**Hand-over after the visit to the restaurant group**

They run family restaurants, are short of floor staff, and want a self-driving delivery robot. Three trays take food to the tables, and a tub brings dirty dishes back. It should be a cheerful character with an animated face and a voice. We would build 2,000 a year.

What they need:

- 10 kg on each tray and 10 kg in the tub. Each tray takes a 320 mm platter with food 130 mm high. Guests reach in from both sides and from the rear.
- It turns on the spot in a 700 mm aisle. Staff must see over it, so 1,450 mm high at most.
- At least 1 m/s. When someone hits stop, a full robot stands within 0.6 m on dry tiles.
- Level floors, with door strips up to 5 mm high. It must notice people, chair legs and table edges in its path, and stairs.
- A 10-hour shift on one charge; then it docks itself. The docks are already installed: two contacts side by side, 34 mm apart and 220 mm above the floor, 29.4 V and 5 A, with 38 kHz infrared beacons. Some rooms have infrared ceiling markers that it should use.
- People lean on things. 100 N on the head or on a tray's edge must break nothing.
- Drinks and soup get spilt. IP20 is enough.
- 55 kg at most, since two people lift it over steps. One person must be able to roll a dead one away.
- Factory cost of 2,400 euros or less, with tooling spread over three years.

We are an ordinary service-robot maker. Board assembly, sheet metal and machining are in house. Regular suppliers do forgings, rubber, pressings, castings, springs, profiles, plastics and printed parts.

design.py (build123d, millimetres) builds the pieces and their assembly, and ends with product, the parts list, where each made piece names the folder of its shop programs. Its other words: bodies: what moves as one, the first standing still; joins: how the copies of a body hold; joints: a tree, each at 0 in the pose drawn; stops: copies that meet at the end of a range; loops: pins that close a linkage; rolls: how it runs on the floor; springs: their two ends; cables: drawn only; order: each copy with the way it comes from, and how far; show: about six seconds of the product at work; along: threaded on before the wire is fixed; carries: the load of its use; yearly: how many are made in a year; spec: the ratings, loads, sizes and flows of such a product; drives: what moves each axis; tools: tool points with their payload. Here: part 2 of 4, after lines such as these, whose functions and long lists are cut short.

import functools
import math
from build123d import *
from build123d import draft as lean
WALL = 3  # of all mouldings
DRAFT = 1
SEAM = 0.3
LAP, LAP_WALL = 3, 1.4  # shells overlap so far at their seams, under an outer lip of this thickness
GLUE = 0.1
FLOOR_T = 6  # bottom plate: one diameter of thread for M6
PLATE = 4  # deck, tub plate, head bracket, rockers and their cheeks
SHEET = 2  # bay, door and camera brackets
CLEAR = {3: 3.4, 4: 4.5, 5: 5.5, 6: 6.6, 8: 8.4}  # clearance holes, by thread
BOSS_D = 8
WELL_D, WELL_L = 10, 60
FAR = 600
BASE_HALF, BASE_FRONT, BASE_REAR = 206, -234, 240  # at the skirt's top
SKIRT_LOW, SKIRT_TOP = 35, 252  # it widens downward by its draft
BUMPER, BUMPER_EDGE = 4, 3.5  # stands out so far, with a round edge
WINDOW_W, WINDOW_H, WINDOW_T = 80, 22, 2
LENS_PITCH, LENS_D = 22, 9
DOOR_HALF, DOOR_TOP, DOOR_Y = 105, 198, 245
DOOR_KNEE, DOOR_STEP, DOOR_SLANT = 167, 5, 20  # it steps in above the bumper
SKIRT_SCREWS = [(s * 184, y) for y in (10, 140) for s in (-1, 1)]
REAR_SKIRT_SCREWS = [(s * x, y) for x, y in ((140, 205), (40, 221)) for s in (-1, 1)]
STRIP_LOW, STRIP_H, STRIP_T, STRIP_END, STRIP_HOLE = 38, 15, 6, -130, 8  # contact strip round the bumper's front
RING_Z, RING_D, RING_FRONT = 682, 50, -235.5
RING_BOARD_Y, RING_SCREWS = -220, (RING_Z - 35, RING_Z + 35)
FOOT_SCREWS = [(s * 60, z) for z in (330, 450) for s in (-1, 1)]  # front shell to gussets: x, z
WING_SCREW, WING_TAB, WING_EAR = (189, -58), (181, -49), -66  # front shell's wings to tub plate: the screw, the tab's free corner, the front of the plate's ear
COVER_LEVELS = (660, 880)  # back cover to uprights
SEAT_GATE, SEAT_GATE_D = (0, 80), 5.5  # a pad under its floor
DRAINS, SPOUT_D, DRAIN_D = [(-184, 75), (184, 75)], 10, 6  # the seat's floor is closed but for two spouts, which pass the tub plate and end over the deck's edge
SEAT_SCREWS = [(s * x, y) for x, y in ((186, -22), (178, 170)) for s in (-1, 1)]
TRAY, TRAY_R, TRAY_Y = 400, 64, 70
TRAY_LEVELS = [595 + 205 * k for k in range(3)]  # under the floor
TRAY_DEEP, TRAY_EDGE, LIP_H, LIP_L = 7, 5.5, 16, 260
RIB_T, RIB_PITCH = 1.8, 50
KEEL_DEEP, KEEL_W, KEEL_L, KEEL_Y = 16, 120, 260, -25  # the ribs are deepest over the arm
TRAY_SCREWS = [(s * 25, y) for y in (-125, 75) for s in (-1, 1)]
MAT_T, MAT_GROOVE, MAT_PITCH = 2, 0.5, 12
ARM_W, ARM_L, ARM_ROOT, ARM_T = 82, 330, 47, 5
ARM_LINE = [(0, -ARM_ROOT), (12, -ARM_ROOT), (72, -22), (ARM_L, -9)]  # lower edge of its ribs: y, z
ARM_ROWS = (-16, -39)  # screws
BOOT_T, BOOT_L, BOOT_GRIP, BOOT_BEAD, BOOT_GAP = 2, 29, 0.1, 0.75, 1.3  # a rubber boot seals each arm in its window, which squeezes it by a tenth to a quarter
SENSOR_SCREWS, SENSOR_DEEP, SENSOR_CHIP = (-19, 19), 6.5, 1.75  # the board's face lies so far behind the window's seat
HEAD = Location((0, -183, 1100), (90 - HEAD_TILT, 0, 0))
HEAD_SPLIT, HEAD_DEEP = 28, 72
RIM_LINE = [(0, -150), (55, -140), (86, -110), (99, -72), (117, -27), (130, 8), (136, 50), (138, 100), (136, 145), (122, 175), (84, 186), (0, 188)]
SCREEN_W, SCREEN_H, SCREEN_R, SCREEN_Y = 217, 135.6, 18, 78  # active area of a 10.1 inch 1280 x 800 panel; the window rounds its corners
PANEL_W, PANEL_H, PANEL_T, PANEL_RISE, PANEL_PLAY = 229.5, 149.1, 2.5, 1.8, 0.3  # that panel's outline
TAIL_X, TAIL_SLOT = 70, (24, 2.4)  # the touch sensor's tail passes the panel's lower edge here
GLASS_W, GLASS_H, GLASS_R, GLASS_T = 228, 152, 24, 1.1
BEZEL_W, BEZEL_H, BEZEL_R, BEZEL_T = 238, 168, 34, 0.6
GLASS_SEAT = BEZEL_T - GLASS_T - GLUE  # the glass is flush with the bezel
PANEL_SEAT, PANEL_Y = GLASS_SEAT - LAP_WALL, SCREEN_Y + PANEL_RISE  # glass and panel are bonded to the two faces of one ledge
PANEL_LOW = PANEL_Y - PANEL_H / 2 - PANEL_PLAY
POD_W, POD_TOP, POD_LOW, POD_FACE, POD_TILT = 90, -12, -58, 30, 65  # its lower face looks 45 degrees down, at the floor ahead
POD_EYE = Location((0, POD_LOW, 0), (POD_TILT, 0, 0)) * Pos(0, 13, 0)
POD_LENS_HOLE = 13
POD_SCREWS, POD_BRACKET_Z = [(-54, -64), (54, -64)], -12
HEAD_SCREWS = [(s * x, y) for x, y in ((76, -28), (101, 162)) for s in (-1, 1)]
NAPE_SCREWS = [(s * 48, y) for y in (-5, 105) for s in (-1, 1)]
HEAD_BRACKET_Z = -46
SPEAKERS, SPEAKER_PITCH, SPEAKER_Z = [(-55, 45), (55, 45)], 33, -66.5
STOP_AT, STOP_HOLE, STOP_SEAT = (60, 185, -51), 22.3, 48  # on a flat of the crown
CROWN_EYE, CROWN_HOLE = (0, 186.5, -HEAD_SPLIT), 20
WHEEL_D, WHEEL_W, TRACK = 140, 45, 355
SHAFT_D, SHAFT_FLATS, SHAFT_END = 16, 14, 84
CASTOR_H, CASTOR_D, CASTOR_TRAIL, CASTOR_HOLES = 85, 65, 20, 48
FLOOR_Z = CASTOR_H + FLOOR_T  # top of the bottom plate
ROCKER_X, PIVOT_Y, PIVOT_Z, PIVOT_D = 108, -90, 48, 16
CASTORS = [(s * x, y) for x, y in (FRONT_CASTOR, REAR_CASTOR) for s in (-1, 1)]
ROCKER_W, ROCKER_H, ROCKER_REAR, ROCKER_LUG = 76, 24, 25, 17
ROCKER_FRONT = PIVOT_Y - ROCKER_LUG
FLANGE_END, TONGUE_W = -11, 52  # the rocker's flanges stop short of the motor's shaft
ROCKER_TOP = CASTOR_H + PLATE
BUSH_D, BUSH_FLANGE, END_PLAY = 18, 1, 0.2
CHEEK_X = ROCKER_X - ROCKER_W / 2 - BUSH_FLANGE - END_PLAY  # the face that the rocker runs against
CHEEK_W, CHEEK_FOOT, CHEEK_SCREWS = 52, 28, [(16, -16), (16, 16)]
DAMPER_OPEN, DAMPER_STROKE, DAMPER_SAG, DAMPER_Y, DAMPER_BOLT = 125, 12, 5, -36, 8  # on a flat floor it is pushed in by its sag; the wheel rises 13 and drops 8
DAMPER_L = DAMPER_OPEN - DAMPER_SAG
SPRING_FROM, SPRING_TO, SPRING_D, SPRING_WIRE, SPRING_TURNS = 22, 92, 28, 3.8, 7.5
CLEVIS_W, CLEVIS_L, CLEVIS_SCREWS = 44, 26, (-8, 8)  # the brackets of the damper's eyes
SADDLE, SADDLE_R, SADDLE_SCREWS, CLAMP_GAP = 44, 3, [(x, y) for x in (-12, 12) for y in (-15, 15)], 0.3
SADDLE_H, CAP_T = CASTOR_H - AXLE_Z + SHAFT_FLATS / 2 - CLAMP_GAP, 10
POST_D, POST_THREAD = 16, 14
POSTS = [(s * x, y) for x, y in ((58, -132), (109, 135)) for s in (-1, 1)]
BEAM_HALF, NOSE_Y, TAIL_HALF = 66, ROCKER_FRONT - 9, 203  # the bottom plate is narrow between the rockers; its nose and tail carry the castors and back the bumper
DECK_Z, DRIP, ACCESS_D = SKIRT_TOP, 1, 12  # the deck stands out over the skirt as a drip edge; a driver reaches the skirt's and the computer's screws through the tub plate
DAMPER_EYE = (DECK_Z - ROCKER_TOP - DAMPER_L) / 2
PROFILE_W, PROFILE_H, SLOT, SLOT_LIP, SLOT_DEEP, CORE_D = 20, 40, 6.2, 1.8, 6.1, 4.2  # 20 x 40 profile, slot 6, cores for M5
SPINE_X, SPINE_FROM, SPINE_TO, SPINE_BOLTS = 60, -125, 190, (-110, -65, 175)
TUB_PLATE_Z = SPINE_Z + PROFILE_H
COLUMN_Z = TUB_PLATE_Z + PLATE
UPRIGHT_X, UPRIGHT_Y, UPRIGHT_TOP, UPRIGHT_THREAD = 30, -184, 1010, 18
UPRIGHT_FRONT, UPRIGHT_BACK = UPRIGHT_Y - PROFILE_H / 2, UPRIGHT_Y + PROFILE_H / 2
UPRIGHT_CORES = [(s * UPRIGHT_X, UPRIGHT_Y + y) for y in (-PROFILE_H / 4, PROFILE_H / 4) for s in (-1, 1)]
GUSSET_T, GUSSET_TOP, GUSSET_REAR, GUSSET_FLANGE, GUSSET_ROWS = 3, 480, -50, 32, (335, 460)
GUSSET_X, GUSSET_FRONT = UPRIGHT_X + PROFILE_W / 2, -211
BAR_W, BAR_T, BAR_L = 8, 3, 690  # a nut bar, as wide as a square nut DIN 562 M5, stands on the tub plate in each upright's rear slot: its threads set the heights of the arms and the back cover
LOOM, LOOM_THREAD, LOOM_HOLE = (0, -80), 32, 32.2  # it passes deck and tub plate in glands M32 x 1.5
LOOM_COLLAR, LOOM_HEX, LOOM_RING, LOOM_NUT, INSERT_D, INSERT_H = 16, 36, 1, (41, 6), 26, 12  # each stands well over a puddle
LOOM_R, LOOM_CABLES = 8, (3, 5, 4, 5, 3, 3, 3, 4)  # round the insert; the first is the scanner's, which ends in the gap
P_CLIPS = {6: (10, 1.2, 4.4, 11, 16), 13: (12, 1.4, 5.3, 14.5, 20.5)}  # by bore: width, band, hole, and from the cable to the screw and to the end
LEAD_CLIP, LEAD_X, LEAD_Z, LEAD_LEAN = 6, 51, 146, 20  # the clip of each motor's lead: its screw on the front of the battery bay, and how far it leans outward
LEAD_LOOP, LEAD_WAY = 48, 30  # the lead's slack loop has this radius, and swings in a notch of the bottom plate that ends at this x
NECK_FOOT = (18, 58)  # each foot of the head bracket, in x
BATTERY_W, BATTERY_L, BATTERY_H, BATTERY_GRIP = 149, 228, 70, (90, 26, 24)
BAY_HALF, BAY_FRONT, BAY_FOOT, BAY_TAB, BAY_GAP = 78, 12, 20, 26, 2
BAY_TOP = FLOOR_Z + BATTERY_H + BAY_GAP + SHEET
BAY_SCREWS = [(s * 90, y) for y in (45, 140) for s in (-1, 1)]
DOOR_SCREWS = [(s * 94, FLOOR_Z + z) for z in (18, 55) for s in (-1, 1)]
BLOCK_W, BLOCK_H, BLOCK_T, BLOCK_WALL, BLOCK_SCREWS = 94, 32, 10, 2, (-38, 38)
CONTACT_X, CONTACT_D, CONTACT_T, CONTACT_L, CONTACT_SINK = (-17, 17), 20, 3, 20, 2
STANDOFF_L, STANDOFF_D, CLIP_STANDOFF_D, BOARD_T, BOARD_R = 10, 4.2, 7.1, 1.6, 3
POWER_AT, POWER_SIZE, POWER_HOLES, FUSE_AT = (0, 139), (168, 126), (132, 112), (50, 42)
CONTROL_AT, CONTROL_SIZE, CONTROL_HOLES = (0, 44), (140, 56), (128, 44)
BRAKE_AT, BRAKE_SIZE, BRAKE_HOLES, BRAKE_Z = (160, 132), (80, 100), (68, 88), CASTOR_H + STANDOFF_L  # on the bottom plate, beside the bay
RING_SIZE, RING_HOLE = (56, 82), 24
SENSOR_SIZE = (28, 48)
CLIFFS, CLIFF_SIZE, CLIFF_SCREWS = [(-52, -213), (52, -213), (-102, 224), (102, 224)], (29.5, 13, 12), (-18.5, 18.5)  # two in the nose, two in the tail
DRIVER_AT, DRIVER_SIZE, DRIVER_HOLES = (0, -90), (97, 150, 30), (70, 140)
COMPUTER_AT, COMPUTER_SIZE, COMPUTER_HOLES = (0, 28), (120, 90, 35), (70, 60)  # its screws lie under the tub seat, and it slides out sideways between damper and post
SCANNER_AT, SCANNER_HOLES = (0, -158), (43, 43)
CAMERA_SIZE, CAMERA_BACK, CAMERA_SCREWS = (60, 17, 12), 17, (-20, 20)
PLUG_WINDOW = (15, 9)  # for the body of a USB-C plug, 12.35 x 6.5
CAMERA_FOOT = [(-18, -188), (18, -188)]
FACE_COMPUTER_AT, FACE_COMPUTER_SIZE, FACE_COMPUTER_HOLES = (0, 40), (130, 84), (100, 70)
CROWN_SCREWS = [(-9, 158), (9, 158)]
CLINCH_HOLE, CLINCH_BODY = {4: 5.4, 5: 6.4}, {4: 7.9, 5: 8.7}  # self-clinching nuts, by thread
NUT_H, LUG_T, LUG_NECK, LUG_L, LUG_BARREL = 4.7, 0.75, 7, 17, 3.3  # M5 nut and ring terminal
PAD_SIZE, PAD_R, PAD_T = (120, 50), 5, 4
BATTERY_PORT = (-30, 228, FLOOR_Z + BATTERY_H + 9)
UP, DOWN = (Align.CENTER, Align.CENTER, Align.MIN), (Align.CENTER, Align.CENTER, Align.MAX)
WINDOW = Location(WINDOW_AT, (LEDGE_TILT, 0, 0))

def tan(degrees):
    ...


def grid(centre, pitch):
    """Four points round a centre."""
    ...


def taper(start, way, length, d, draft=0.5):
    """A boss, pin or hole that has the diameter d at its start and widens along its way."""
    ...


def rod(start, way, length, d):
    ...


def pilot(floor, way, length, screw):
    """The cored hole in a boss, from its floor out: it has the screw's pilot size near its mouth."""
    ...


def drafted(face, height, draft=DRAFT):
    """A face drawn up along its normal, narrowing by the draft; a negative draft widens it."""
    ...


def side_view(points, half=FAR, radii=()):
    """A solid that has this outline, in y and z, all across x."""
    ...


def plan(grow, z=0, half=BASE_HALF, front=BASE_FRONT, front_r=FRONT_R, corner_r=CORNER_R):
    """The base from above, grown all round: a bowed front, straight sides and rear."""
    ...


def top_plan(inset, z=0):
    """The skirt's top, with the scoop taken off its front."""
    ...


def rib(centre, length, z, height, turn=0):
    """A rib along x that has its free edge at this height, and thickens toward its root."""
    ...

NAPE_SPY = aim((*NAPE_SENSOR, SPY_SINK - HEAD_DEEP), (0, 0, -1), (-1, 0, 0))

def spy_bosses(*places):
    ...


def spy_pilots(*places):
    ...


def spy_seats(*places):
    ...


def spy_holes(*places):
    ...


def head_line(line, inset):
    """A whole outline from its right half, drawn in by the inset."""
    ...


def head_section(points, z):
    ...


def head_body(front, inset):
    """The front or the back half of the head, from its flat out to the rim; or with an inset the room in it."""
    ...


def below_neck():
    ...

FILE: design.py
def pod(inset):
    """The hood of the chin camera."""
    top, low = Vector(POD_TOP, 0), Vector(POD_LOW, 0)
    tip = low + Vector(POD_FACE, 0).rotate(Axis.Z, POD_TILT)
    with BuildPart() as hood:
        with BuildSketch(Plane.YZ) as side:
            Polygon(top + (top - tip) / 2, tip, low + (low - tip) / 2, align=None)
            if inset:
                offset(amount=-inset, kind=Kind.INTERSECTION)
            fillet(side.vertices().sort_by(Axis.Y)[-1], 4 - inset)
        extrude(amount=POD_W / 2 - inset, both=True)
        lean(hood.faces().filter_by(Axis.X), Plane.XY, 6)
    return hood.part


def rim_band(inset, slope, low, high):
    """A solid inside the rim, between two heights over the parting; it narrows toward the face by the slope."""
    return Solid.make_loft([head_section(head_line(RIM_LINE, inset + slope * k), z - HEAD_SPLIT) for k, z in enumerate((low, high))], ruled=True)


def crown_notch():
    return Solid.make_cylinder(CROWN_HOLE / 2, 24, Plane(origin=Vector(CROWN_EYE) - (0, 12, 0), z_dir=(0, 1, 0)))


def beside_head(front):
    """All that lies beyond the rim and under the neck of one half."""
    with BuildPart() as beyond:
        with Locations((0, 0, -HEAD_SPLIT)):
            Box(FAR, FAR, 200, align=DOWN if front else UP)
        add(below_neck())
        add(crown_notch())
    return beyond.part


def face_body():
    with BuildSketch(Plane((0, SCREEN_Y, -1))) as bezel:
        RectangleRounded(BEZEL_W, BEZEL_H, BEZEL_R)
    with BuildPart() as body:
        add(head_body(True, 0))
        add(pod(0))
        add(drafted(bezel.sketch.face(), 1 + BEZEL_T, 20))
    return body.part


def panel_ribs():
    """Two on each side of the panel's pocket."""
    x, y = PANEL_W / 2 + 1, PANEL_H / 2 + 1
    places = [*[(point, 0) for point in grid((0, PANEL_Y), (2 * x, y))], *[(point, 90) for point in grid((0, PANEL_Y), (x - 20, 2 * y))]]
    return [rib(point, 6, -2 * WALL, WALL + 0.5, turn) for point, turn in places]


def panel_pocket():
    """It holds the panel by its outline, and its mouth leads it in."""
    rows = ((PANEL_SEAT, 0), (PANEL_SEAT - PANEL_T, PANEL_T * tan(DRAFT)), (-2 * WALL - 0.5, 1))
    return Solid.make_loft([Wire.make_rect(PANEL_W + 2 * (PANEL_PLAY + grow), PANEL_H + 2 * (PANEL_PLAY + grow), Plane((0, PANEL_Y, z))) for z, grow in rows], ruled=True)


def face_hollow():
    posts = [*[(x, y, -HEAD_SPLIT, 4.2) for x, y in HEAD_SCREWS], *[(x, y, POD_BRACKET_Z, 2.9) for x, y in POD_SCREWS]]
    with BuildPart() as hollow:
        add(head_body(True, WALL))
        add(pod(WALL))
        add(panel_ribs(), mode=Mode.SUBTRACT)
        add(panel_pocket())
        add(rim_band(LAP_WALL, 0.15, 0, LAP + SEAM))  # rebate for the back half's tongue
        add(beside_head(True))
        add([taper((x, y, z), (0, 0, 1), -z - 1, BOSS_D if d > 3 else 6, DRAFT) for x, y, z, d in posts], mode=Mode.SUBTRACT)
        add([pilot((x, y, -WALL), (0, 0, -1), -z - WALL + 1, d) for x, y, z, d in posts])
    return hollow.part


def face_openings():
    with BuildPart() as openings:
        with BuildSketch(Plane.XY.offset(PANEL_SEAT)):
            with Locations((0, SCREEN_Y)):
                RectangleRounded(SCREEN_W + 1, SCREEN_H + 1, SCREEN_R)
            with Locations((TAIL_X, PANEL_LOW)):
                SlotOverall(*TAIL_SLOT)
        extrude(amount=2 * WALL)
        with BuildSketch(Plane((0, SCREEN_Y, GLASS_SEAT))):  # the glass lies in here
            RectangleRounded(GLASS_W + 0.6, GLASS_H + 0.6, GLASS_R + 0.3)
        extrude(amount=WALL)
    return openings.part


def make_head_front():
    with BuildPart() as front:
        add(face_body())
        add(face_hollow(), mode=Mode.SUBTRACT)
        add(face_openings(), mode=Mode.SUBTRACT)
        add([rod((k * LENS_PITCH, 0, 0), (0, 0, -1), WALL + 1, POD_LENS_HOLE).moved(POD_EYE) for k in (-1, 0, 1)], mode=Mode.SUBTRACT)  # drilled
    return front.part


SPEAKER_SCREWS = [point for centre in SPEAKERS for point in grid(centre, (SPEAKER_PITCH, SPEAKER_PITCH))]


def stop_pod(inset):
    """A block on the crown, whose top is the stop button's flat."""
    x, y, z = STOP_AT
    rear = 1 + inset - HEAD_DEEP
    with BuildSketch(Plane((x, y - inset - (z - rear) * tan(DRAFT), rear))) as outline:
        RectangleRounded(STOP_SEAT - 2 * inset, STOP_SEAT - 2 * inset, 8 - inset, align=(Align.CENTER, Align.MAX))
    return drafted(outline.sketch.face(), -HEAD_SPLIT - 2 - rear, -DRAFT)


def nape_body():
    with BuildPart() as body:
        add([head_body(False, 0), stop_pod(0)])
    return body.part


def nape_tongue():
    with BuildPart() as tongue:
        add(rim_band(LAP_WALL + 0.2, 0.15, 0, LAP))
        add([below_neck(), crown_notch()], mode=Mode.SUBTRACT)
    return tongue.part


def nape_hollow():
    floor = WALL - HEAD_DEEP
    posts = [*[(x, y, HEAD_BRACKET_Z, 4.2, floor) for x, y in NAPE_SCREWS], *[(x, y, SPEAKER_Z + 3, 2.9, floor - 1) for x, y in SPEAKER_SCREWS]]
    with BuildPart() as hollow:
        add([head_body(False, WALL), stop_pod(WALL)])
        add(beside_head(False))
        add([nape_tongue(), *spy_bosses(NAPE_SPY)], mode=Mode.SUBTRACT)
        add([rim_band(WALL + 0.1, -0.1, -2, LAP + 1), *spy_pilots(NAPE_SPY)])
        add([taper((x, y, -HEAD_SPLIT), (0, 0, -1), HEAD_DEEP - HEAD_SPLIT, WELL_D + 4) for x, y in HEAD_SCREWS], mode=Mode.SUBTRACT)
        add([taper((x, y, z), (0, 0, -1), z - floor + 1, BOSS_D if d > 3 else 5.5) for x, y, z, d, _ in posts], mode=Mode.SUBTRACT)
        add([pilot((x, y, low), (0, 0, 1), z - low + 1, d) for x, y, z, d, low in posts])
    return hollow.part


def nape_openings():
    with BuildPart() as openings:
        for x, y in HEAD_SCREWS:
            add(taper((x, y, -HEAD_SPLIT - WALL), (0, 0, -1), HEAD_DEEP - HEAD_SPLIT, WELL_D))
            with Locations((x, y, -HEAD_SPLIT)):
                Cylinder(CLEAR[4] / 2, WALL, align=DOWN)
        with BuildSketch(Plane.XY.offset(WALL - HEAD_DEEP)):
            for x, y in SPEAKERS:  # sound slots
                for row, width in ((-12, 18), (-6, 28), (0, 32), (6, 28), (12, 18)):
                    with Locations((x, y + row)):
                        SlotOverall(width, 3)
        extrude(amount=-2 * WALL)
        add(spy_seats(NAPE_SPY))
    return openings.part


def stop_hole():
    return taper(Vector(STOP_AT) - (0, WALL + 1, 0), (0, 1, 0), 40, STOP_HOLE, DRAFT)


def make_head_back():
    with BuildPart() as back:
        add([nape_body(), nape_tongue()])
        add(nape_hollow(), mode=Mode.SUBTRACT)
        add([nape_openings(), stop_hole()], mode=Mode.SUBTRACT)
        add(spy_holes(NAPE_SPY), mode=Mode.SUBTRACT)  # drilled where the gate was
    return back.part


def make_chin_window():
    with BuildPart() as window:
        with BuildSketch():
            SlotOverall(WINDOW_W - 4, WINDOW_H)
        extrude(amount=WINDOW_T)
    return window.part


# ---------------------------------------------------------------- trays

def tray_plan(inset, z):
    with BuildSketch(Plane.XY.offset(z)) as outline:
        RectangleRounded(TRAY - 2 * inset, TRAY - 2 * inset, TRAY_R - inset)
    return outline.sketch.face()


def tray_body():
    with BuildPart() as body:
        add(drafted(tray_plan(0, -TRAY_DEEP), TRAY_DEEP + LIP_H))
        add(drafted(tray_plan(WALL + 0.4, WALL), LIP_H, -DRAFT), mode=Mode.SUBTRACT)
        for x, y in grid((0, 0), (LIP_L + TRAY / 2, LIP_L + TRAY / 2)):  # the lips stop short of the corners
            add(drafted(Face.make_rect(TRAY / 2 - 8, TRAY / 2 - 8, Plane((x, y, TRAY_EDGE))), LIP_H, -20), mode=Mode.SUBTRACT)
    return body.part


def tray_hollow():
    return drafted(tray_plan(WALL, -TRAY_DEEP), TRAY_DEEP)


def tray_ribs():
    places = [RIB_PITCH * k for k in range(-3, 4)]
    with BuildPart() as keel:
        loft([Face.make_rect(KEEL_W, KEEL_L, Plane((0, KEEL_Y, -KEEL_DEEP))), Face.make_rect(TRAY - 20, TRAY - 20, Plane.XY.offset(-TRAY_DEEP))], ruled=True)
        add(tray_hollow())
    with BuildPart() as ribs:
        add([drafted(Face.make_rect(w, l, Plane((x, y, -KEEL_DEEP))), KEEL_DEEP, -0.6) for k in places for x, y, w, l in ((k, 0, RIB_T, TRAY), (0, k, TRAY, RIB_T))])
        add(keel.part, mode=Mode.INTERSECT)
        add([taper((x, y, -KEEL_DEEP), (0, 0, 1), KEEL_DEEP, WELL_D + 5, DRAFT) for x, y in TRAY_SCREWS])
        add(taper((0, 0, -KEEL_DEEP), (0, 0, 1), KEEL_DEEP, 4, 0.6))  # gate pad
    return ribs.part


def tray_openings():
    with BuildPart() as openings:
        for x, y in TRAY_SCREWS:
            add(taper((x, y, WALL - KEEL_DEEP), (0, 0, 1), KEEL_DEEP + 1, WELL_D + 0.5, DRAFT))
            with Locations((x, y, -KEEL_DEEP)):
                Cylinder(CLEAR[5] / 2, WALL, align=UP)
    return openings.part


def make_tray():
    with BuildPart() as tray:
        add(tray_body())
        add(tray_hollow(), mode=Mode.SUBTRACT)
        add(tray_ribs())
        add(tray_openings(), mode=Mode.SUBTRACT)
    return tray.part


def make_tray_mat():
    count = round(TRAY * 1.5 / MAT_PITCH)
    with BuildPart() as tread:  # fine slanting ribs
        add(side_view([*[(k * MAT_PITCH / 2, MAT_T - MAT_GROOVE + 0.4 * (k % 2)) for k in range(-count, count + 1)], (TRAY, 2 * MAT_T), (-TRAY, 2 * MAT_T)]).rotate(Axis.Z, 45))
        extrude(tray_plan(WALL + 6, 0), amount=2 * MAT_T, mode=Mode.INTERSECT)
    with BuildPart() as mat:
        extrude(tray_plan(WALL + 1, 0), amount=MAT_T)
        add(tread.part, mode=Mode.SUBTRACT)
    return mat.part


ARM_SCREWS = [(x, y + TRAY_Y - UPRIGHT_BACK) for x, y in TRAY_SCREWS]


def arm_casting():
    """The tray arm as it leaves the die: a channel that opens downward, with its root on y = 0 and its top on z = 0."""
    top = lambda inset, front: Face.make_rect(ARM_W - 2 * inset, ARM_L - inset - front, Plane((0, (ARM_L - inset + front) / 2, -WALL * (inset > 0)), z_dir=(0, 0, -1), x_dir=(1, 0, 0)))
    with BuildPart() as arm:
        add(drafted(top(0, -5), ARM_ROOT))
        add(side_view([*ARM_LINE, (ARM_L, 0), (0, 0)], radii=[(1, 20), (2, 60)]), mode=Mode.INTERSECT)
        with BuildPart(mode=Mode.SUBTRACT) as channel:
            add(drafted(top(4, ARM_T), ARM_ROOT, -DRAFT))
            fillet(channel.edges().filter_by(lambda e: e.center().Z > -ARM_ROOT), 1.5)
        add([taper((x, y, -11), (0, 0, 1), 9, 9, 3) for x, y in ARM_SCREWS])
        fillet(arm.edges().filter_by(GeomType.CIRCLE).filter_by(lambda e: e.is_closed and abs(e.center().Z + WALL) < 0.01), 1)
    return arm.part


def arm_root_holes():
    return [rod((s * UPRIGHT_X, 0, z), (0, 1, 0), ARM_T, CLEAR[5]) for z in ARM_ROWS for s in (-1, 1)]


def make_tray_arm():
    with BuildPart() as arm:
        add(arm_casting())
        add(arm_root_holes(), mode=Mode.SUBTRACT)
        with Locations(*ARM_SCREWS):
            Hole(5 / 2)  # M5
    return arm.part


def boot_bore(grip, length):
    """The arm's root, tight by so much all round."""
    x, y = ARM_W / 2 - grip, ARM_ROOT / 2 - grip
    low = x - ARM_ROOT * tan(DRAFT)
    with BuildPart() as bore:
        with BuildSketch():
            Polygon((-low, -y), (low, -y), (x, y), (-x, y), align=None)
        extrude(amount=length)
    return bore.part


def make_arm_boot():
    """Along z from the uprights. Its bead is stretched round the arm's root wall, so that what runs along the arm drips off outside the column."""
    with BuildPart() as boot:
        with BuildSketch():
            RectangleRounded(ARM_W + 2 * BOOT_T, ARM_ROOT + 2 * BOOT_T, BOOT_T)
        extrude(amount=BOOT_L)
        chamfer(boot.edges().group_by(Axis.Z)[-1], BOOT_T / 2)  # leads the cover on
        add([boot_bore(BOOT_BEAD, ARM_T), Pos(Z=ARM_T) * boot_bore(BOOT_GRIP, BOOT_L - ARM_T)], mode=Mode.SUBTRACT)
    return boot.part


# ---------------------------------------------------------------- frame and running gear

def strip(points, thickness):
    """The section of bent sheet along a centre line, with an inner radius of one thickness."""
    points = [Vector(p) for p in points]
    ways = [(b - a).normalized() for a, b in zip(points, points[1:])]
    left = lambda way: Vector(-way.Y, way.X)
    with BuildSketch() as section:
        with BuildLine():
            for side in (-thickness / 2, thickness / 2):
                last = points[0] + left(ways[0]) * side
                for corner, a, b in zip(points[1:], ways, ways[1:]):
                    turn = math.copysign(1.5 * thickness, a.cross(b).Z)
                    hub = corner - a * (1.5 * thickness * tan(a.get_angle(b) / 2)) + left(a) * turn
                    arc = [hub + left(way) * (side - turn) for way in (a, (a + b).normalized(), b)]
                    Line(last, arc[0])
                    ThreePointArc(*arc)
                    last = arc[-1]
                Line(last, points[-1] + left(ways[-1]) * side)
            for end, way in ((points[0], ways[0]), (points[-1], ways[-1])):
                Line(end - left(way) * (thickness / 2), end + left(way) * (thickness / 2))
        make_face()
    return section.sketch


CASTOR_SCREWS = [point for centre in CASTORS for point in grid(centre, (CASTOR_HOLES, CASTOR_HOLES))]
FOOT_BOLTS = [(s * (CHEEK_X - inward), PIVOT_Y + y) for s in (-1, 1) for inward, y in CHEEK_SCREWS]
CLEVIS_BOLTS = [(s * ROCKER_X + x, DAMPER_Y) for s in (-1, 1) for x in CLEVIS_SCREWS]
CLIFF_BOLTS = [(x + side, y) for x, y in CLIFFS for side in CLIFF_SCREWS]
SPINE_HOLES = [(s * SPINE_X, y) for y in SPINE_BOLTS for s in (-1, 1)]
BRAKE_STANDOFFS, COMPUTER_SCREWS = grid(BRAKE_AT, BRAKE_HOLES), grid(COMPUTER_AT, COMPUTER_HOLES)


def make_bottom_plate():
    well = WHEEL_D / 2 + 7
    with BuildPart() as plate:
        with BuildSketch(Plane.XY.offset(CASTOR_H)):
            add(plan(BUMPER - 1.5))
            Rectangle(FAR, FAR, align=(Align.CENTER, Align.MAX), mode=Mode.SUBTRACT)
            add(plan(-1.5))
            Rectangle(2 * TAIL_HALF, FAR, mode=Mode.INTERSECT)
            for s in (-1, 1):  # ways for the rocker, the tyre and the motor's lead
                for x, front, rear in ((BEAM_HALF, NOSE_Y, ROCKER_REAR + 5), (TRACK / 2 - WHEEL_W / 2 - 4, 0, well), (LEAD_WAY, -10, 10)):
                    with Locations((s * (x + 100), (front + rear) / 2)):
                        RectangleRounded(200, rear - front, 6, mode=Mode.SUBTRACT)
            with Locations((0, BASE_FRONT)):  # way for the contact strip's lead
                RectangleRounded(12, 24, 4, mode=Mode.SUBTRACT)
            with Locations(*CLIFFS):
                RectangleRounded(CLIFF_SIZE[0] + 1, CLIFF_SIZE[1] + 1, 1, mode=Mode.SUBTRACT)
            for points, d in ((CASTOR_SCREWS + FOOT_BOLTS, 6), (grid(DRIVER_AT, DRIVER_HOLES) + CAMERA_FOOT + BAY_SCREWS, 4), (CLIFF_BOLTS, 3), (POSTS, CLEAR[6]),
                              (BRAKE_STANDOFFS, STANDOFF_D)):
                with Locations(*points):
                    Circle(d / 2, mode=Mode.SUBTRACT)
        extrude(amount=FLOOR_T)
    return plate.part


def make_deck():
    """A lid over the skirt, so that what is spilt into the scanner's gap runs off outside."""
    with BuildPart() as deck:
        with BuildSketch(Plane.XY.offset(DECK_Z)):
            add(top_plan(-DRIP))
            for points, d in ((POSTS, CLEAR[6]), (SKIRT_SCREWS + REAR_SKIRT_SCREWS + COMPUTER_SCREWS, CLEAR[4]), (grid(SCANNER_AT, SCANNER_HOLES), CLEAR[3]),
                              (CLEVIS_BOLTS, CLEAR[5]), (SPINE_HOLES, CLINCH_HOLE[5]), ([LOOM], LOOM_HOLE)):
                with Locations(*points):
                    Circle(d / 2, mode=Mode.SUBTRACT)
        extrude(amount=PLATE)
    return deck.part


WING_SCREWS = [(s * WING_SCREW[0], WING_SCREW[1]) for s in (-1, 1)]


def make_tub_plate():
    with BuildPart() as plate:
        with BuildSketch(Plane.XY.offset(TUB_PLATE_Z)):
            add(plan(-8.5))
            with Locations(*[(s * (WING_TAB[0] + 46), WING_EAR - 100) for s in (-1, 1)]):
                RectangleRounded(100, 200, 4, mode=Mode.SUBTRACT)
            for points, d in ((UPRIGHT_CORES + SPINE_HOLES, CLEAR[5]), (SEAT_SCREWS + WING_SCREWS, 4), ([LOOM], LOOM_HOLE),
                              ([*SKIRT_SCREWS, *REAR_SKIRT_SCREWS, *COMPUTER_SCREWS, *DRAINS, SEAT_GATE], ACCESS_D)):
                with Locations(*points):
                    Circle(d / 2, mode=Mode.SUBTRACT)
        extrude(amount=PLATE)
    return plate.part


POST_L = DECK_Z - FLOOR_Z


def make_post():
    end = [(0, POST_THREAD + 6.5), (2.5, POST_THREAD + 5), (2.5, POST_THREAD), (3, POST_THREAD), (3, 0), (POST_D / 2 - 0.5, 0), (POST_D / 2, 0.5)]  # tapped M6
    with BuildPart() as post:
        with BuildSketch(Plane.XZ):
            Polygon(*end, *[(r, POST_L - z) for r, z in reversed(end)], align=None)
        revolve(axis=Axis.Z)
    return post.part


@functools.cache
def profile():
    """A 20 x 40 profile with six T-slots and two cores for M5."""
    cell = PROFILE_W / 2
    half = [(SLOT / 2, 1), (SLOT / 2, -SLOT_LIP), (5.5, -SLOT_LIP), (5.5, -3.6), (3, -SLOT_DEEP)]
    with BuildSketch() as section:
        RectangleRounded(PROFILE_W, PROFILE_H, 1.5)
        faces = [Location((s * cell, y), -90 * s) for s in (-1, 1) for y in (-cell, cell)] + [Location((0, PROFILE_H / 2)), Location((0, -PROFILE_H / 2), 180)]
        with Locations(*faces):
            Polygon(*[(-x, y) for x, y in half], *reversed(half), align=None, mode=Mode.SUBTRACT)
        quarter = [(8.2, 2.9), (6.1, 2.9), (2.9, 6.1)]
        upper = [*quarter, *[(-x, y) for x, y in reversed(quarter)]]
        Polygon(*upper, *[(-x, -y) for x, y in upper], align=None, mode=Mode.SUBTRACT)
        with Locations((0, -cell), (0, cell)):
            Circle(CORE_D / 2, mode=Mode.SUBTRACT)
    return section.sketch


UPRIGHT_L, SPINE_L = UPRIGHT_TOP - COLUMN_Z, SPINE_TO - SPINE_FROM


def make_upright():
    with BuildPart() as upright:
        extrude(profile(), amount=UPRIGHT_L)
        add([rod((0, y, z), (0, 0, way), UPRIGHT_THREAD, 5) for y in (-PROFILE_H / 4, PROFILE_H / 4) for z, way in ((0, 1), (UPRIGHT_L, -1))], mode=Mode.SUBTRACT)  # M5
    return upright.part


BAR_THREADS = sorted(z - COLUMN_Z for z in (*COVER_LEVELS, *[level - KEEL_DEEP + row for level in TRAY_LEVELS for row in ARM_ROWS]))


def make_nut_bar():
    """Its screws, at 3 N m, clamp the slot's lips between it and the arm; a full tray pulls each upper one with 400 N."""
    with BuildPart() as bar:
        Box(BAR_W, BAR_T, BAR_L, align=UP)
        add([rod((0, -BAR_T / 2, z), (0, 1, 0), BAR_T, 5) for z in BAR_THREADS], mode=Mode.SUBTRACT)  # M5
    return bar.part


def make_spine():
    """Along z, from its rear end."""
    with BuildPart() as spine:
        extrude(profile(), amount=SPINE_L)
        add([rod((0, -PROFILE_H / 2, SPINE_TO - y), (0, 1, 0), PROFILE_H, CLEAR[5]) for y in SPINE_BOLTS], mode=Mode.SUBTRACT)
    return spine.part


def make_left_gusset():
    t, x = GUSSET_T, GUSSET_X + GUSSET_T / 2
    front, low = GUSSET_FRONT + 2 * t, COLUMN_Z + 2 * t  # where the bends start
    with BuildPart() as gusset:
        with BuildSketch(Plane.YZ.offset(GUSSET_X)) as web:
            Polygon((front, low), (GUSSET_REAR, low), (GUSSET_REAR, low + 24), (UPRIGHT_BACK, GUSSET_TOP), (front, GUSSET_TOP), align=None)
            with Locations(*[(y, z) for _, y in UPRIGHT_CORES[::2] for z in GUSSET_ROWS]):
                Circle(CLEAR[5] / 2, mode=Mode.SUBTRACT)
        extrude(amount=t)
        with BuildSketch(Plane.XZ.offset(-GUSSET_REAR)):  # foot
            add(strip([(x, low + 5), (x, COLUMN_Z + t / 2), (GUSSET_X + GUSSET_FLANGE, COLUMN_Z + t / 2)], t))
        extrude(amount=GUSSET_REAR - front - 8)
        with BuildSketch(Plane.XY.offset(low + 8)):  # tab for the front shell
            add(strip([(x, front + 5), (x, GUSSET_FRONT + t / 2), (GUSSET_X + GUSSET_FLANGE, GUSSET_FRONT + t / 2)], t))
        extrude(amount=GUSSET_TOP - low - 20)
        add([rod((SPINE_X, y, COLUMN_Z), (0, 0, 1), t, CLEAR[5]) for y in SPINE_BOLTS[:2]], mode=Mode.SUBTRACT)
        add([rod((x, GUSSET_FRONT, z), (0, 1, 0), t, CLEAR[4]) for x, z in FOOT_SCREWS if x > 0], mode=Mode.SUBTRACT)
    return gusset.part


def make_right_gusset():
    with BuildPart() as gusset:
        add(mirror(make_left_gusset(), about=Plane.YZ, mode=Mode.PRIVATE))
    return gusset.part


def make_rocker():
    """A channel that opens downward, drawn at x = 0. The pin passes through its front, the damper stands on its back, and the saddle lies under its tongue."""
    x, top = (ROCKER_W - PLATE) / 2, ROCKER_TOP - PLATE / 2
    edge, low = ROCKER_TOP - ROCKER_H, PIVOT_Z - ROCKER_LUG
    flange = [(ROCKER_FRONT, ROCKER_TOP), (ROCKER_FRONT, low), (PIVOT_Y + 14, low), (FLANGE_END, edge), (FLANGE_END, ROCKER_TOP)]
    with BuildPart() as rocker:
        with BuildSketch(Plane.XZ.offset(-FLANGE_END)):
            add(strip([(-x, low), (-x, top), (x, top), (x, low)], PLATE))
        extrude(amount=FLANGE_END - ROCKER_FRONT)
        add(side_view(flange, radii=[(1, 15), (2, 20), (3, 10)]), mode=Mode.INTERSECT)
        with BuildSketch(Plane((0, PIVOT_Y, CASTOR_H))):
            RectangleRounded(TONGUE_W, ROCKER_REAR - PIVOT_Y, 4, align=(Align.CENTER, Align.MIN))
        extrude(amount=PLATE)
        add(rod((-ROCKER_W, PIVOT_Y, PIVOT_Z), (1, 0, 0), 2 * ROCKER_W, BUSH_D), mode=Mode.SUBTRACT)  # bush seats H7
        for points, d in ((SADDLE_SCREWS, CLEAR[6]), ([(x, DAMPER_Y) for x in CLEVIS_SCREWS], CLEAR[5])):
            add([rod((x, y, CASTOR_H), (0, 0, 1), PLATE, d) for x, y in points], mode=Mode.SUBTRACT)
    return rocker.part


def make_cheek():
    """It hangs under the bottom plate: its running face lies on x = 0, and the top of its foot on z = 0."""
    pivot = PIVOT_Z - CASTOR_H
    with BuildPart() as cheek:
        with BuildSketch(Plane.XZ):
            add(strip([(PLATE / 2, pivot - ROCKER_LUG), (PLATE / 2, -PLATE / 2), (CHEEK_FOOT, -PLATE / 2)], PLATE))
        extrude(amount=CHEEK_W / 2, both=True)
        fillet(cheek.edges().filter_by(Axis.X).group_by(Axis.Z)[0], 24)
        fillet(cheek.edges().filter_by(Axis.Z).group_by(Axis.X)[-1], 4)
        add(rod((0, 0, pivot), (1, 0, 0), PLATE, PIVOT_D), mode=Mode.SUBTRACT)  # H7
        add([rod((x, y, 0), (0, 0, -1), PLATE, CLEAR[6]) for x, y in CHEEK_SCREWS], mode=Mode.SUBTRACT)
    return cheek.part


def make_damper_bracket():
    """A fork that stands on z = 0."""
    x = (CLEVIS_W - PLATE) / 2
    with BuildPart() as bracket:
        with BuildSketch(Plane.XZ):
            add(strip([(-x, DAMPER_EYE + 12), (-x, PLATE / 2), (x, PLATE / 2), (x, DAMPER_EYE + 12)], PLATE))
        extrude(amount=CLEVIS_L / 2, both=True)
        fillet(bracket.edges().filter_by(Axis.X).group_by(Axis.Z)[-1], 10)
        add(rod((-CLEVIS_W, 0, DAMPER_EYE), (1, 0, 0), 2 * CLEVIS_W, CLEAR[8]), mode=Mode.SUBTRACT)
        add([rod((x, 0, 0), (0, 0, 1), PLATE, 5) for x in CLEVIS_SCREWS], mode=Mode.SUBTRACT)  # M5
    return bracket.part


PIN_D, PIN_BAR, PIN_SHOULDER = PIVOT_D - 0.05, 20, CHEEK_X - PLATE - 0.1
PIN_GRIP, GROOVE_D, GROOVE_W = ROCKER_X + ROCKER_W / 2 + BUSH_FLANGE + END_PLAY, 12, 1.35  # groove for DIN 6799 12
PIN_END = PIN_GRIP + 5


def make_pivot_pin():
    """One pin across the robot carries both rockers. Along z, from its middle."""
    r, bar = PIN_D / 2, PIN_BAR / 2
    end = [(bar, PIN_SHOULDER), (r, PIN_SHOULDER), (r, PIN_GRIP), (GROOVE_D / 2, PIN_GRIP), (GROOVE_D / 2, PIN_GRIP + GROOVE_W),
           (r, PIN_GRIP + GROOVE_W), (r, PIN_END - 0.8), (r - 0.8, PIN_END), (0, PIN_END)]
    with BuildPart() as pin:
        with BuildSketch(Plane.XZ):
            Polygon(*[(x, -z) for x, z in reversed(end)], *end, align=None)
        revolve(axis=Axis.Z)
    return pin.part


SADDLE_SLOT, SADDLE_SEAT = SHAFT_D + 0.1, SHAFT_FLATS - CLAMP_GAP

def make_axle_saddle():
    """Its top lies on z = 0; the slot takes the motor shaft's flats."""
    with BuildPart() as saddle:
        with BuildSketch():
            RectangleRounded(SADDLE, SADDLE, SADDLE_R)
        extrude(amount=-SADDLE_H)
        with Locations((0, 0, -SADDLE_H)):
            Box(SADDLE, SADDLE_SLOT, SADDLE_SEAT, align=UP, mode=Mode.SUBTRACT)
        chamfer([e for e in saddle.edges().filter_by(Axis.X).group_by(Axis.Z)[0] if abs(e.center().Y) < SHAFT_D], 0.5)
        with Locations(*SADDLE_SCREWS):
            Hole(6 / 2)  # M6 right through: the rocker's screws from above, the cap's from below
    return saddle.part


def make_axle_cap():
    with BuildPart() as cap:
        with BuildSketch():
            RectangleRounded(SADDLE, SADDLE + 4, 4)
            with Locations(*SADDLE_SCREWS):
                Circle(CLEAR[6] / 2, mode=Mode.SUBTRACT)
        extrude(amount=CAP_T)
    return cap.part


STANDOFFS = grid(POWER_AT, POWER_HOLES) + grid(CONTROL_AT, CONTROL_HOLES)
CLIP_STANDOFFS = [(s * LEAD_X, LEAD_Z) for s in (-1, 1)]


def make_battery_bay():
    """A tunnel for the battery, with both boards on its roof."""
    t = SHEET
    x, top, low = BAY_HALF - t / 2, BAY_TOP - t / 2, FLOOR_Z + t / 2
    front, rear = BAY_FRONT + 2 * t, DOOR_Y - 2 * t  # where the bends start
    with BuildPart() as bay:
        with BuildSketch(Plane.XZ.offset(-rear)):
            add(strip([(-x, FLOOR_Z + 2 * t), (-x, top), (x, top), (x, FLOOR_Z + 2 * t)], t))
        extrude(amount=rear - front)
        with BuildSketch(Plane.YZ):  # the battery stops on this flange
            add(strip([(front + 5, top), (BAY_FRONT + t / 2, top), (BAY_FRONT + t / 2, LEAD_Z - 10)], t))
        extrude(amount=BAY_HALF - 12, both=True)
        for s in (-1, 1):
            with BuildSketch(Plane.XZ.offset(-BAY_SCREWS[-1][1] - 15)):  # foot
                add(strip([(s * x, low + 10), (s * x, low), (s * (BAY_HALF + BAY_FOOT), low)], t))
            extrude(amount=BAY_SCREWS[-1][1] - BAY_SCREWS[0][1] + 30)
            with BuildSketch(Plane.XY.offset(FLOOR_Z + 9)):  # tab for the door
                add(strip([(s * x, rear - 5), (s * x, DOOR_Y - t / 2), (s * (BAY_HALF + BAY_TAB), DOOR_Y - t / 2)], t))
            extrude(amount=BATTERY_H - 15)
        add([rod((x, y, FLOOR_Z), (0, 0, 1), t, CLEAR[4]) for x, y in BAY_SCREWS], mode=Mode.SUBTRACT)
        add([rod((x, BAY_FRONT, z), (0, 1, 0), t, CLIP_STANDOFF_D) for x, z in CLIP_STANDOFFS], mode=Mode.SUBTRACT)
        add([rod((x, y, BAY_TOP), (0, 0, -1), t, STANDOFF_D) for x, y in STANDOFFS], mode=Mode.SUBTRACT)
        add([rod((x, DOOR_Y, z), (0, -1, 0), t, CLINCH_HOLE[4]) for x, z in DOOR_SCREWS], mode=Mode.SUBTRACT)
        with BuildSketch(Plane.XY.offset(BAY_TOP)):  # way for the battery's lead
            with Locations((BATTERY_PORT[0], rear)):
                RectangleRounded(24, 44, 4)
        extrude(amount=-t, mode=Mode.SUBTRACT)
    return bay.part


def make_battery_door():
    """It opens the way to the battery, its plug and the fuse."""
    y = DOOR_Y + SHEET / 2
    with BuildPart() as door:
        with BuildSketch(Plane.YZ):
            add(strip([(y, SKIRT_LOW), (y, DOOR_KNEE), (y - DOOR_STEP, DOOR_KNEE + DOOR_STEP / tan(DOOR_SLANT)), (y - DOOR_STEP, DOOR_TOP)], SHEET))
        extrude(amount=DOOR_HALF, both=True)
        corners = door.edges().filter_by(Axis.Y).group_by(Axis.Z)
        fillet(corners[0] + corners[-1], 3)
        with BuildSketch(Plane.XZ.offset(-DOOR_Y)):
            with Locations(*DOOR_SCREWS):
                Circle(CLEAR[4] / 2)
        extrude(amount=-SHEET, mode=Mode.SUBTRACT)
    return door.part


def make_battery_pad():
    with BuildPart() as pad:
        with BuildSketch():
            RectangleRounded(*PAD_SIZE, PAD_R)
        extrude(amount=PAD_T)
    return pad.part


def block_hollow():
    with BuildPart() as hollow:
        add(drafted(Face.make_rect(BLOCK_W - 2 * BLOCK_WALL, BLOCK_H - 2 * BLOCK_WALL), BLOCK_T - BLOCK_WALL))
        for x in CONTACT_X:
            add(taper((x, 0, BLOCK_T - CONTACT_SINK - BLOCK_WALL), (0, 0, 1), BLOCK_T, CONTACT_D + 4, DRAFT), mode=Mode.SUBTRACT)
            add(taper((x, 0, 0), (0, 0, 1), BLOCK_T, 10, DRAFT), mode=Mode.SUBTRACT)
            add(taper((x, 0, BLOCK_T - CONTACT_SINK), (0, 0, -1), BLOCK_T, CLEAR[5]))
        for x in BLOCK_SCREWS:
            add(taper((x, 0, 0), (0, 0, 1), BLOCK_T, 6, DRAFT), mode=Mode.SUBTRACT)
            add(pilot((x, 0, BLOCK_T - 1.8), (0, 0, -1), BLOCK_T, 2.9))
    return hollow.part


def make_contact_block():
    with BuildPart() as block:
        with BuildSketch(mode=Mode.PRIVATE) as outline:
            RectangleRounded(BLOCK_W, BLOCK_H, 3)
        add(drafted(outline.sketch.face(), BLOCK_T))
        fillet(block.edges().group_by(Axis.Z)[-1], 1)
        add(block_hollow(), mode=Mode.SUBTRACT)
        add([taper((x, 0, BLOCK_T - CONTACT_SINK), (0, 0, 1), BLOCK_T, CONTACT_D + 0.3, DRAFT) for x in CONTACT_X], mode=Mode.SUBTRACT)
    return block.part


def make_dock_contact():
    """Its head stands on z = 0, with an M5 stud below."""
    r = CONTACT_D / 2
    with BuildPart() as contact:
        with BuildSketch(Plane.XZ):
            Polygon((0, -CONTACT_L), (1.9, -CONTACT_L), (2.5, 0.6 - CONTACT_L), (2.5, 0), (r, 0), (r, CONTACT_T), (0, CONTACT_T), align=None)
        revolve(axis=Axis.Z)
    return contact.part


def camera_tab(eye, back):
    """A point, in y and z, on the centre line of the sheet behind a camera: so far along it from the camera's middle."""
    point = (eye * Pos(0, back, -CAMERA_BACK - SHEET / 2)).position
    return point.Y, point.Z


def camera_holes(eye):
    with BuildPart() as holes:
        with BuildSketch(Plane(eye).offset(-CAMERA_BACK)):
            RectangleRounded(*PLUG_WINDOW, 2)
            with Locations(*[(x, 0) for x in CAMERA_SCREWS]):
                Circle(CLEAR[3] / 2)
        extrude(amount=-SHEET)
    return holes.solids()


def make_skirt_camera_bracket():
    knee, low = camera_tab(WINDOW, -18), FLOOR_Z + SHEET / 2
    with BuildPart() as bracket:
        with BuildSketch(Plane.YZ):
            add(strip([camera_tab(WINDOW, 10), knee, (knee[0], low), (CAMERA_FOOT[0][1] + 9, low)], SHEET))
        extrude(amount=28, both=True)
        add(camera_holes(WINDOW), mode=Mode.SUBTRACT)
        add([rod((x, y, FLOOR_Z), (0, 0, 1), SHEET, CLEAR[4]) for x, y in CAMERA_FOOT], mode=Mode.SUBTRACT)
    return bracket.part


def make_chin_camera_bracket():
    (y, z), level = camera_tab(POD_EYE, 0), POD_BRACKET_Z - SHEET / 2
    knee = y - (z - level) / tan(POD_TILT)
    with BuildPart() as bracket:
        with BuildSketch(Plane.YZ):
            add(strip([camera_tab(POD_EYE, 8.5), (knee, level), (POD_SCREWS[0][1] - 7, level)], SHEET))
        extrude(amount=28, both=True)
        with BuildSketch(Plane.XY.offset(POD_BRACKET_Z)):
            with Locations((0, POD_SCREWS[0][1])):
                RectangleRounded(2 * POD_SCREWS[1][0] + 14, 14, 3)
            with Locations(*POD_SCREWS):
                Circle(CLEAR[3] / 2, mode=Mode.SUBTRACT)
        extrude(amount=-SHEET)
        add(camera_holes(POD_EYE), mode=Mode.SUBTRACT)
    return bracket.part


def make_head_bracket():
    """In the head's plane; its two feet lie on the uprights."""
    local = lambda y, z: tuple((HEAD.inverse() * Pos(0, y, z)).position)[1:]
    toe, heel, level = local(UPRIGHT_FRONT, UPRIGHT_TOP + PLATE / 2), local(UPRIGHT_BACK, UPRIGHT_TOP + PLATE / 2), HEAD_BRACKET_Z + PLATE / 2
    knee = toe[0] + (heel[0] - toe[0]) * (level - toe[1]) / (heel[1] - toe[1])
    inner, outer = NECK_FOOT
    side = [(outer, -60), (outer, 18), (36, 26), (36, 64), (outer, 68), (outer, 115), (34, 140), (34, 165)]
    with BuildPart() as bracket:
        with BuildSketch(Plane.XY.offset(HEAD_BRACKET_Z)) as back:
            Polygon(*side, *[(-x, y) for x, y in reversed(side)], align=None)
            fillet(back.vertices().filter_by(lambda v: v.Y > side[0][1]), 4)
            for points, d in ((NAPE_SCREWS, CLEAR[4]), (CROWN_SCREWS, CLEAR[3]), (grid(FACE_COMPUTER_AT, FACE_COMPUTER_HOLES), STANDOFF_D)):
                with Locations(*points):
                    Circle(d / 2, mode=Mode.SUBTRACT)
        extrude(amount=PLATE)
        for x in (-outer, inner):
            with BuildSketch(Plane.YZ.offset(x)):
                add(strip([toe, (knee, level), (side[0][1], level)], PLATE))
            extrude(amount=outer - inner)
        add([rod((x, y, UPRIGHT_TOP - 1), (0, 0, 1), 2 * PLATE, CLEAR[5]).moved(HEAD.inverse()) for x, y in UPRIGHT_CORES[:2]], mode=Mode.SUBTRACT)
    return bracket.part


def bare_board(size, holes, bore=0, bore_at=(0, 0)):
    with BuildPart() as board:
        with BuildSketch():
            RectangleRounded(*size, BOARD_R)
            with Locations(*holes):
                Circle(3.2 / 2, mode=Mode.SUBTRACT)
            if bore:
                with Locations(bore_at):
                    Circle(bore / 2, mode=Mode.SUBTRACT)
        extrude(amount=BOARD_T)
    return board.part


RING_HOLES, SENSOR_HOLES = [(0, z - RING_Z) for z in RING_SCREWS], [(0, y) for y in SENSOR_SCREWS]


def make_power_board():
    return bare_board(POWER_SIZE, grid((0, 0), POWER_HOLES), 2.4, FUSE_AT)  # for the peg of an ATO fuse holder


def make_control_board():
    return bare_board(CONTROL_SIZE, grid((0, 0), CONTROL_HOLES))


def make_brake_board():
    return bare_board(BRAKE_SIZE, grid((0, 0), BRAKE_HOLES))


def make_ring_board():
    return bare_board(RING_SIZE, RING_HOLES, RING_HOLE)


def make_tray_sensor_board():
    return bare_board(SENSOR_SIZE, SENSOR_HOLES)


# ---------------------------------------------------------------- bought units

def turned(*points, radii=()):
    """A solid turned about z from its outline in r and z."""
    with BuildPart() as body:
        with BuildSketch(Plane.XZ) as section:
            Polygon(*points, align=None)
            for k, radius in radii:
                fillet(section.vertices().sort_by_distance((*points[k], 0))[0], radius)
        revolve(axis=Axis.Z)
    return body.part


def tube(outer, inner, low, high):
    return turned((inner / 2, low), (outer / 2, low), (outer / 2, high), (inner / 2, high))


def make_hub_motor_stator():
    """Shaft and wound stator, along z from the wheel's middle."""
    end = SHAFT_END - TRACK / 2
    with BuildPart() as stator:
        add(turned((4.5, end), (SHAFT_D / 2, end), (SHAFT_D / 2, -9), (11, -9), (11, -3), (32, -3), (32, -12), (49.5, -12), (49.5, 12), (32, 12), (32, 3), (11, 3), (11, 8),
                   (SHAFT_D / 2, 8), (SHAFT_D / 2, 19), (0, 19), (0, -12), (4.5, -12)))
        with Locations(*[(0, s * (SHAFT_FLATS / 2 + 5), end) for s in (-1, 1)]):
            Box(SHAFT_D, 10, ROCKER_X + SADDLE / 2 - SHAFT_END, align=UP, mode=Mode.SUBTRACT)
    return stator.part


def make_hub_motor_rotor():
    """The drum with its two end shields."""
    return turned((9, -22.5), (22, -22.5), (28, -20.5), (58, -20.5), (58, 20.5), (28, 20.5), (22, 22.5), (0, 22.5), (0, 20), (15, 20), (15, 19), (17.5, 19), (17.5, 8), (21, 8), (24, 17),
                  (54, 17), (54, -17), (24, -17), (21, -9), (17.5, -9), (17.5, -20), (15, -20), (15, -20.5), (9, -20.5))


def make_hub_motor_magnets():
    return tube(108, 100, -13, 13)


def make_hub_motor_bearing():
    return tube(35, SHAFT_D + 0.1, 0, 11)


def make_hub_motor_tyre():
    r, w = WHEEL_D / 2, WHEEL_W / 2
    return turned((58, -w), (r, -w), (r, w), (58, w), radii=[(1, 7), (2, 7)])


EYE_L, GLAND_FROM, GLAND_TO, PISTON_L = CLEVIS_W - 2 * PLATE - 0.4, 50, 56, 6


def damper_eye(z):
    with BuildPart() as eye:
        with Locations(Location((0, 0, z), (0, 90, 0))):
            Cylinder(9, 18)
            Cylinder(6, EYE_L)
    return eye.part


def make_damper_rod():
    """Along z from the lower eye. Its piston ends the stroke on the gland and on the top of the bore."""
    low = GLAND_TO + DAMPER_SAG
    with BuildPart() as piston:
        add(damper_eye(0))
        add(turned((0, 0), (6, 0), (6, SPRING_FROM - 3), (16, SPRING_FROM - 3), (16, SPRING_FROM), (10, SPRING_FROM), (10, SPRING_FROM + 4), (4, SPRING_FROM + 4),
                   (4, low), (6.9, low), (6.9, low + PISTON_L), (0, low + PISTON_L)))
        Cylinder(DAMPER_BOLT / 2 + 0.05, CLEVIS_W, rotation=(0, 90, 0), mode=Mode.SUBTRACT)
    return piston.part


def make_damper_body():
    top = GLAND_TO + DAMPER_STROKE + PISTON_L
    with BuildPart() as body:
        add(damper_eye(DAMPER_L))
        add(turned((4.1, GLAND_FROM), (9, GLAND_FROM), (9, SPRING_TO), (16, SPRING_TO), (16, SPRING_TO + 4), (9, SPRING_TO + 4), (9, DAMPER_L - 15), (6, DAMPER_L - 12),
                   (6, DAMPER_L), (0, DAMPER_L), (0, top), (7, top), (7, GLAND_TO), (4.1, GLAND_TO)))
        with Locations((0, 0, DAMPER_L)):
            Cylinder(DAMPER_BOLT / 2 + 0.05, CLEVIS_W, rotation=(0, 90, 0), mode=Mode.SUBTRACT)
    return body.part


def make_damper_spring():
    """At its fitted length."""
    length, radius = SPRING_TO - SPRING_FROM, (SPRING_D - SPRING_WIRE) / 2
    with BuildPart() as spring:
        with BuildLine() as coil:
            Helix((length - SPRING_WIRE) / SPRING_TURNS, length - SPRING_WIRE, radius, center=(0, 0, SPRING_WIRE / 2))
        with BuildSketch(Plane(origin=coil.line @ 0, z_dir=coil.line % 0)):
            Circle(SPRING_WIRE / 2)
        sweep(is_frenet=True)
    return spring.part


CASTOR_AXLE = (-CASTOR_TRAIL, 0, CASTOR_D / 2 - CASTOR_H)


def make_castor_plate():
    with BuildPart() as plate:
        with BuildSketch():
            RectangleRounded(60, 60, 5)
            with GridLocations(CASTOR_HOLES, CASTOR_HOLES, 2, 2):
                Circle(3.1, mode=Mode.SUBTRACT)
        extrude(amount=-2)
        add(turned((0, -1), (14.4, -1), (14.4, -2), (18.4, -5.8), (4, -5.8), (4, -12.2), (5.8, -12.2), (3.6, -14), (0, -14)))  # upper race and king pin
    return plate.part


def make_castor_fork():
    x, _, z = CASTOR_AXLE
    with BuildPart() as fork:
        with BuildSketch(Plane.YZ):
            add(strip([(-13.5, z - 15), (-13.5, -11), (13.5, -11), (13.5, z - 15)], 2))
        extrude(amount=CASTOR_D, both=True)
        add(side_view([(-20, -10), (x - 9, z), (x - 4, z - 8), (x + 5, z - 8), (20, -18), (20, -10)], radii=[(1, 6), (2, 6), (3, 6)]).rotate(Axis.Z, -90), mode=Mode.INTERSECT)
        add(turned((0, -10), (20, -10), (18.4, -6), (0, -6)))  # lower race
        Cylinder(4.1, 30, mode=Mode.SUBTRACT)
        with Locations(Location(CASTOR_AXLE, (90, 0, 0))):
            Cylinder(3, 36.8)
        for s in (-1, 1):  # bolt head and nut
            with BuildSketch(Plane(Vector(CASTOR_AXLE) + (0, s * 14.5, 0), (1, 0, 0), (0, s, 0))):
                RegularPolygon(4.8, 6, major_radius=False)
            extrude(amount=3.9)
    return fork.part


def make_castor_wheel():
    r = CASTOR_D / 2
    half = [(3.1, 12.3), (7.4, 12.3), (7.4, 4), (r - 8.5, 4), (r - 8.5, 10)]
    with BuildPart() as wheel:
        with Locations(Location(CASTOR_AXLE, (90, 0, 0))):
            add(turned((r, -10), (r, 10), *reversed(half), *[(x, -z) for x, z in half], radii=[(0, 3.2), (1, 3.2)]))
    return wheel.part


def make_bush():
    return turned((PIVOT_D / 2, -6), (BUSH_D / 2 - 0.45, -6), (BUSH_D / 2, -5.2), (BUSH_D / 2, 0), (12, 0), (12, BUSH_FLANGE), (PIVOT_D / 2 + 0.3, BUSH_FLANGE), (PIVOT_D / 2, BUSH_FLANGE - 0.3))


LOOM_END = -PLATE - LOOM_NUT[1]


def make_gland_body():
    """The panel's upper face lies on z = 0."""
    r, bore, seat = LOOM_THREAD / 2, INSERT_D / 2, LOOM_COLLAR - INSERT_H
    with BuildPart() as body:
        add(turned((bore - 1, LOOM_END), (r, LOOM_END), (r, LOOM_COLLAR), (bore + 0.8, LOOM_COLLAR), (bore, LOOM_COLLAR - 0.8), (bore, seat), (bore - 1, seat)))
        add(hexagon(LOOM_HEX, INSERT_D + 2, LOOM_RING, LOOM_RING + 6))
    return body.part


def make_gland_ring():
    return tube(LOOM_HEX, LOOM_THREAD, 0, LOOM_RING)


def make_gland_nut():
    return hexagon(LOOM_NUT[0], LOOM_THREAD, LOOM_END, -PLATE)


def loom_place(k):
    """Where a cable lies in a gland, from its middle."""
    return Vector(0, -LOOM_R).rotate(Axis.Z, 360 * k / len(LOOM_CABLES))


def make_gland_insert(first):
    """As it grips the cables from this one on; a way that isn't used stays shut."""
    with BuildPart() as insert:
        with BuildSketch(Plane.XY.offset(LOOM_COLLAR)):
            Circle(INSERT_D / 2)
            for k, d in enumerate(LOOM_CABLES[first:], first):
                with Locations(loom_place(k)):
                    Circle(d / 2, mode=Mode.SUBTRACT)
        extrude(amount=-INSERT_H)
    return insert.part


def make_bumper_strip():
    """A rubber edge that closes its contact under 10 N, and gives way as it does so."""
    grow = (SKIRT_TOP - STRIP_LOW) * tan(DRAFT) + BUMPER
    with BuildPart() as edge:
        add(drafted(plan(grow + STRIP_T, STRIP_LOW), STRIP_H))
        fillet(edge.edges().group_by(Axis.Z)[0] + edge.edges().group_by(Axis.Z)[-1], STRIP_H / 3)
        add(drafted(plan(grow + GLUE, STRIP_LOW), STRIP_H), mode=Mode.SUBTRACT)
        split(bisect_by=Plane.XZ.offset(-STRIP_END))
    return edge.part


def make_cliff_sensor():
    """Its ears lie on z = 0, and it looks down."""
    w, l, h = CLIFF_SIZE
    with BuildPart() as sensor:
        with BuildSketch():
            SlotCenterToCenter(CLIFF_SCREWS[1] - CLIFF_SCREWS[0], 7.5)
            Rectangle(w, l)
            with Locations(*[(x, 0) for x in CLIFF_SCREWS]):
                Circle(1.6, mode=Mode.SUBTRACT)
        extrude(amount=1.5)
        Box(w, l, h, align=DOWN)
        Box(10, 5, 7.5, align=UP)  # keyed plug
        with Locations((-10, 0, -h), (10, 0, -h)):
            Cylinder(3, 2, mode=Mode.SUBTRACT)
    return sensor.part


def make_dock_receiver():
    return turned((0, -22), (6, -22), (6, 0), (7.5, 0), (7.5, 1.5), (4, 1.5), (2.5, 4), (0, 4.5))


def make_p_clip(d):
    """Its lower leg lies on z = 0; the cable runs along y, and the screw is at +x."""
    width, t, hole, screw, end = P_CLIPS[d]
    r, bend, leg = (d + t) / 2, 1 + t / 2, 1.5 * t
    fall = math.degrees(math.asin((r + t / 2 - leg - bend) / (r + bend)))
    knee = (r + bend) * math.cos(math.radians(fall))
    with BuildPart() as clip:
        add(Solid.make_box(end, width, t, Plane((0, -width / 2, 0))))
        with BuildLine(Plane.XZ) as path:
            CenterArc((0, r + t / 2), r, -90, -270 - fall)
            CenterArc((knee, leg + bend), bend, 180 - fall, 90 + fall)
        with BuildSketch(Plane((0, 0, t / 2), (0, 1, 0), (-1, 0, 0))):
            Rectangle(width, t)
        sweep(path=path.line)
        add(Solid.make_box(end - knee, width, t, Plane((knee, -width / 2, t))))
        fillet(clip.edges().filter_by(Axis.Z).group_by(Axis.X)[-1], 0.4 * width)
        with Locations((screw, 0, 2 * t)):
            Hole(hole / 2)
    return clip.part


def make_ring_terminal():
    """Its ring lies on z = 0, and the wire leaves along x."""
    with BuildPart() as terminal:
        with BuildSketch():
            Circle(4)
            Rectangle(LUG_NECK - 0.2, 0.85 * LUG_BARREL, align=(Align.MIN, Align.CENTER))
            Circle(2.65, mode=Mode.SUBTRACT)
        extrude(amount=LUG_T)
        with BuildSketch(Plane.YZ.offset(LUG_NECK - 0.8)):
            with Locations((0, LUG_BARREL / 2)):
                Circle(LUG_BARREL / 2)
                Circle(LUG_BARREL / 2 - LUG_T, mode=Mode.SUBTRACT)
        extrude(amount=4.8)
    return terminal.part


def make_terminal_sleeve():
    with BuildPart() as sleeve:
        with BuildSketch(Plane.YZ.offset(LUG_NECK)):
            with Locations((0, LUG_BARREL / 2)):
                Circle(LUG_BARREL / 2 + 0.5)
                Circle(LUG_BARREL / 2 + 0.03, mode=Mode.SUBTRACT)
        extrude(amount=LUG_L - LUG_NECK)
        fillet(sleeve.edges().filter_by(GeomType.CIRCLE).group_by(Axis.X)[-1].sort_by(SortBy.RADIUS)[-1], 0.2)
    return sleeve.part
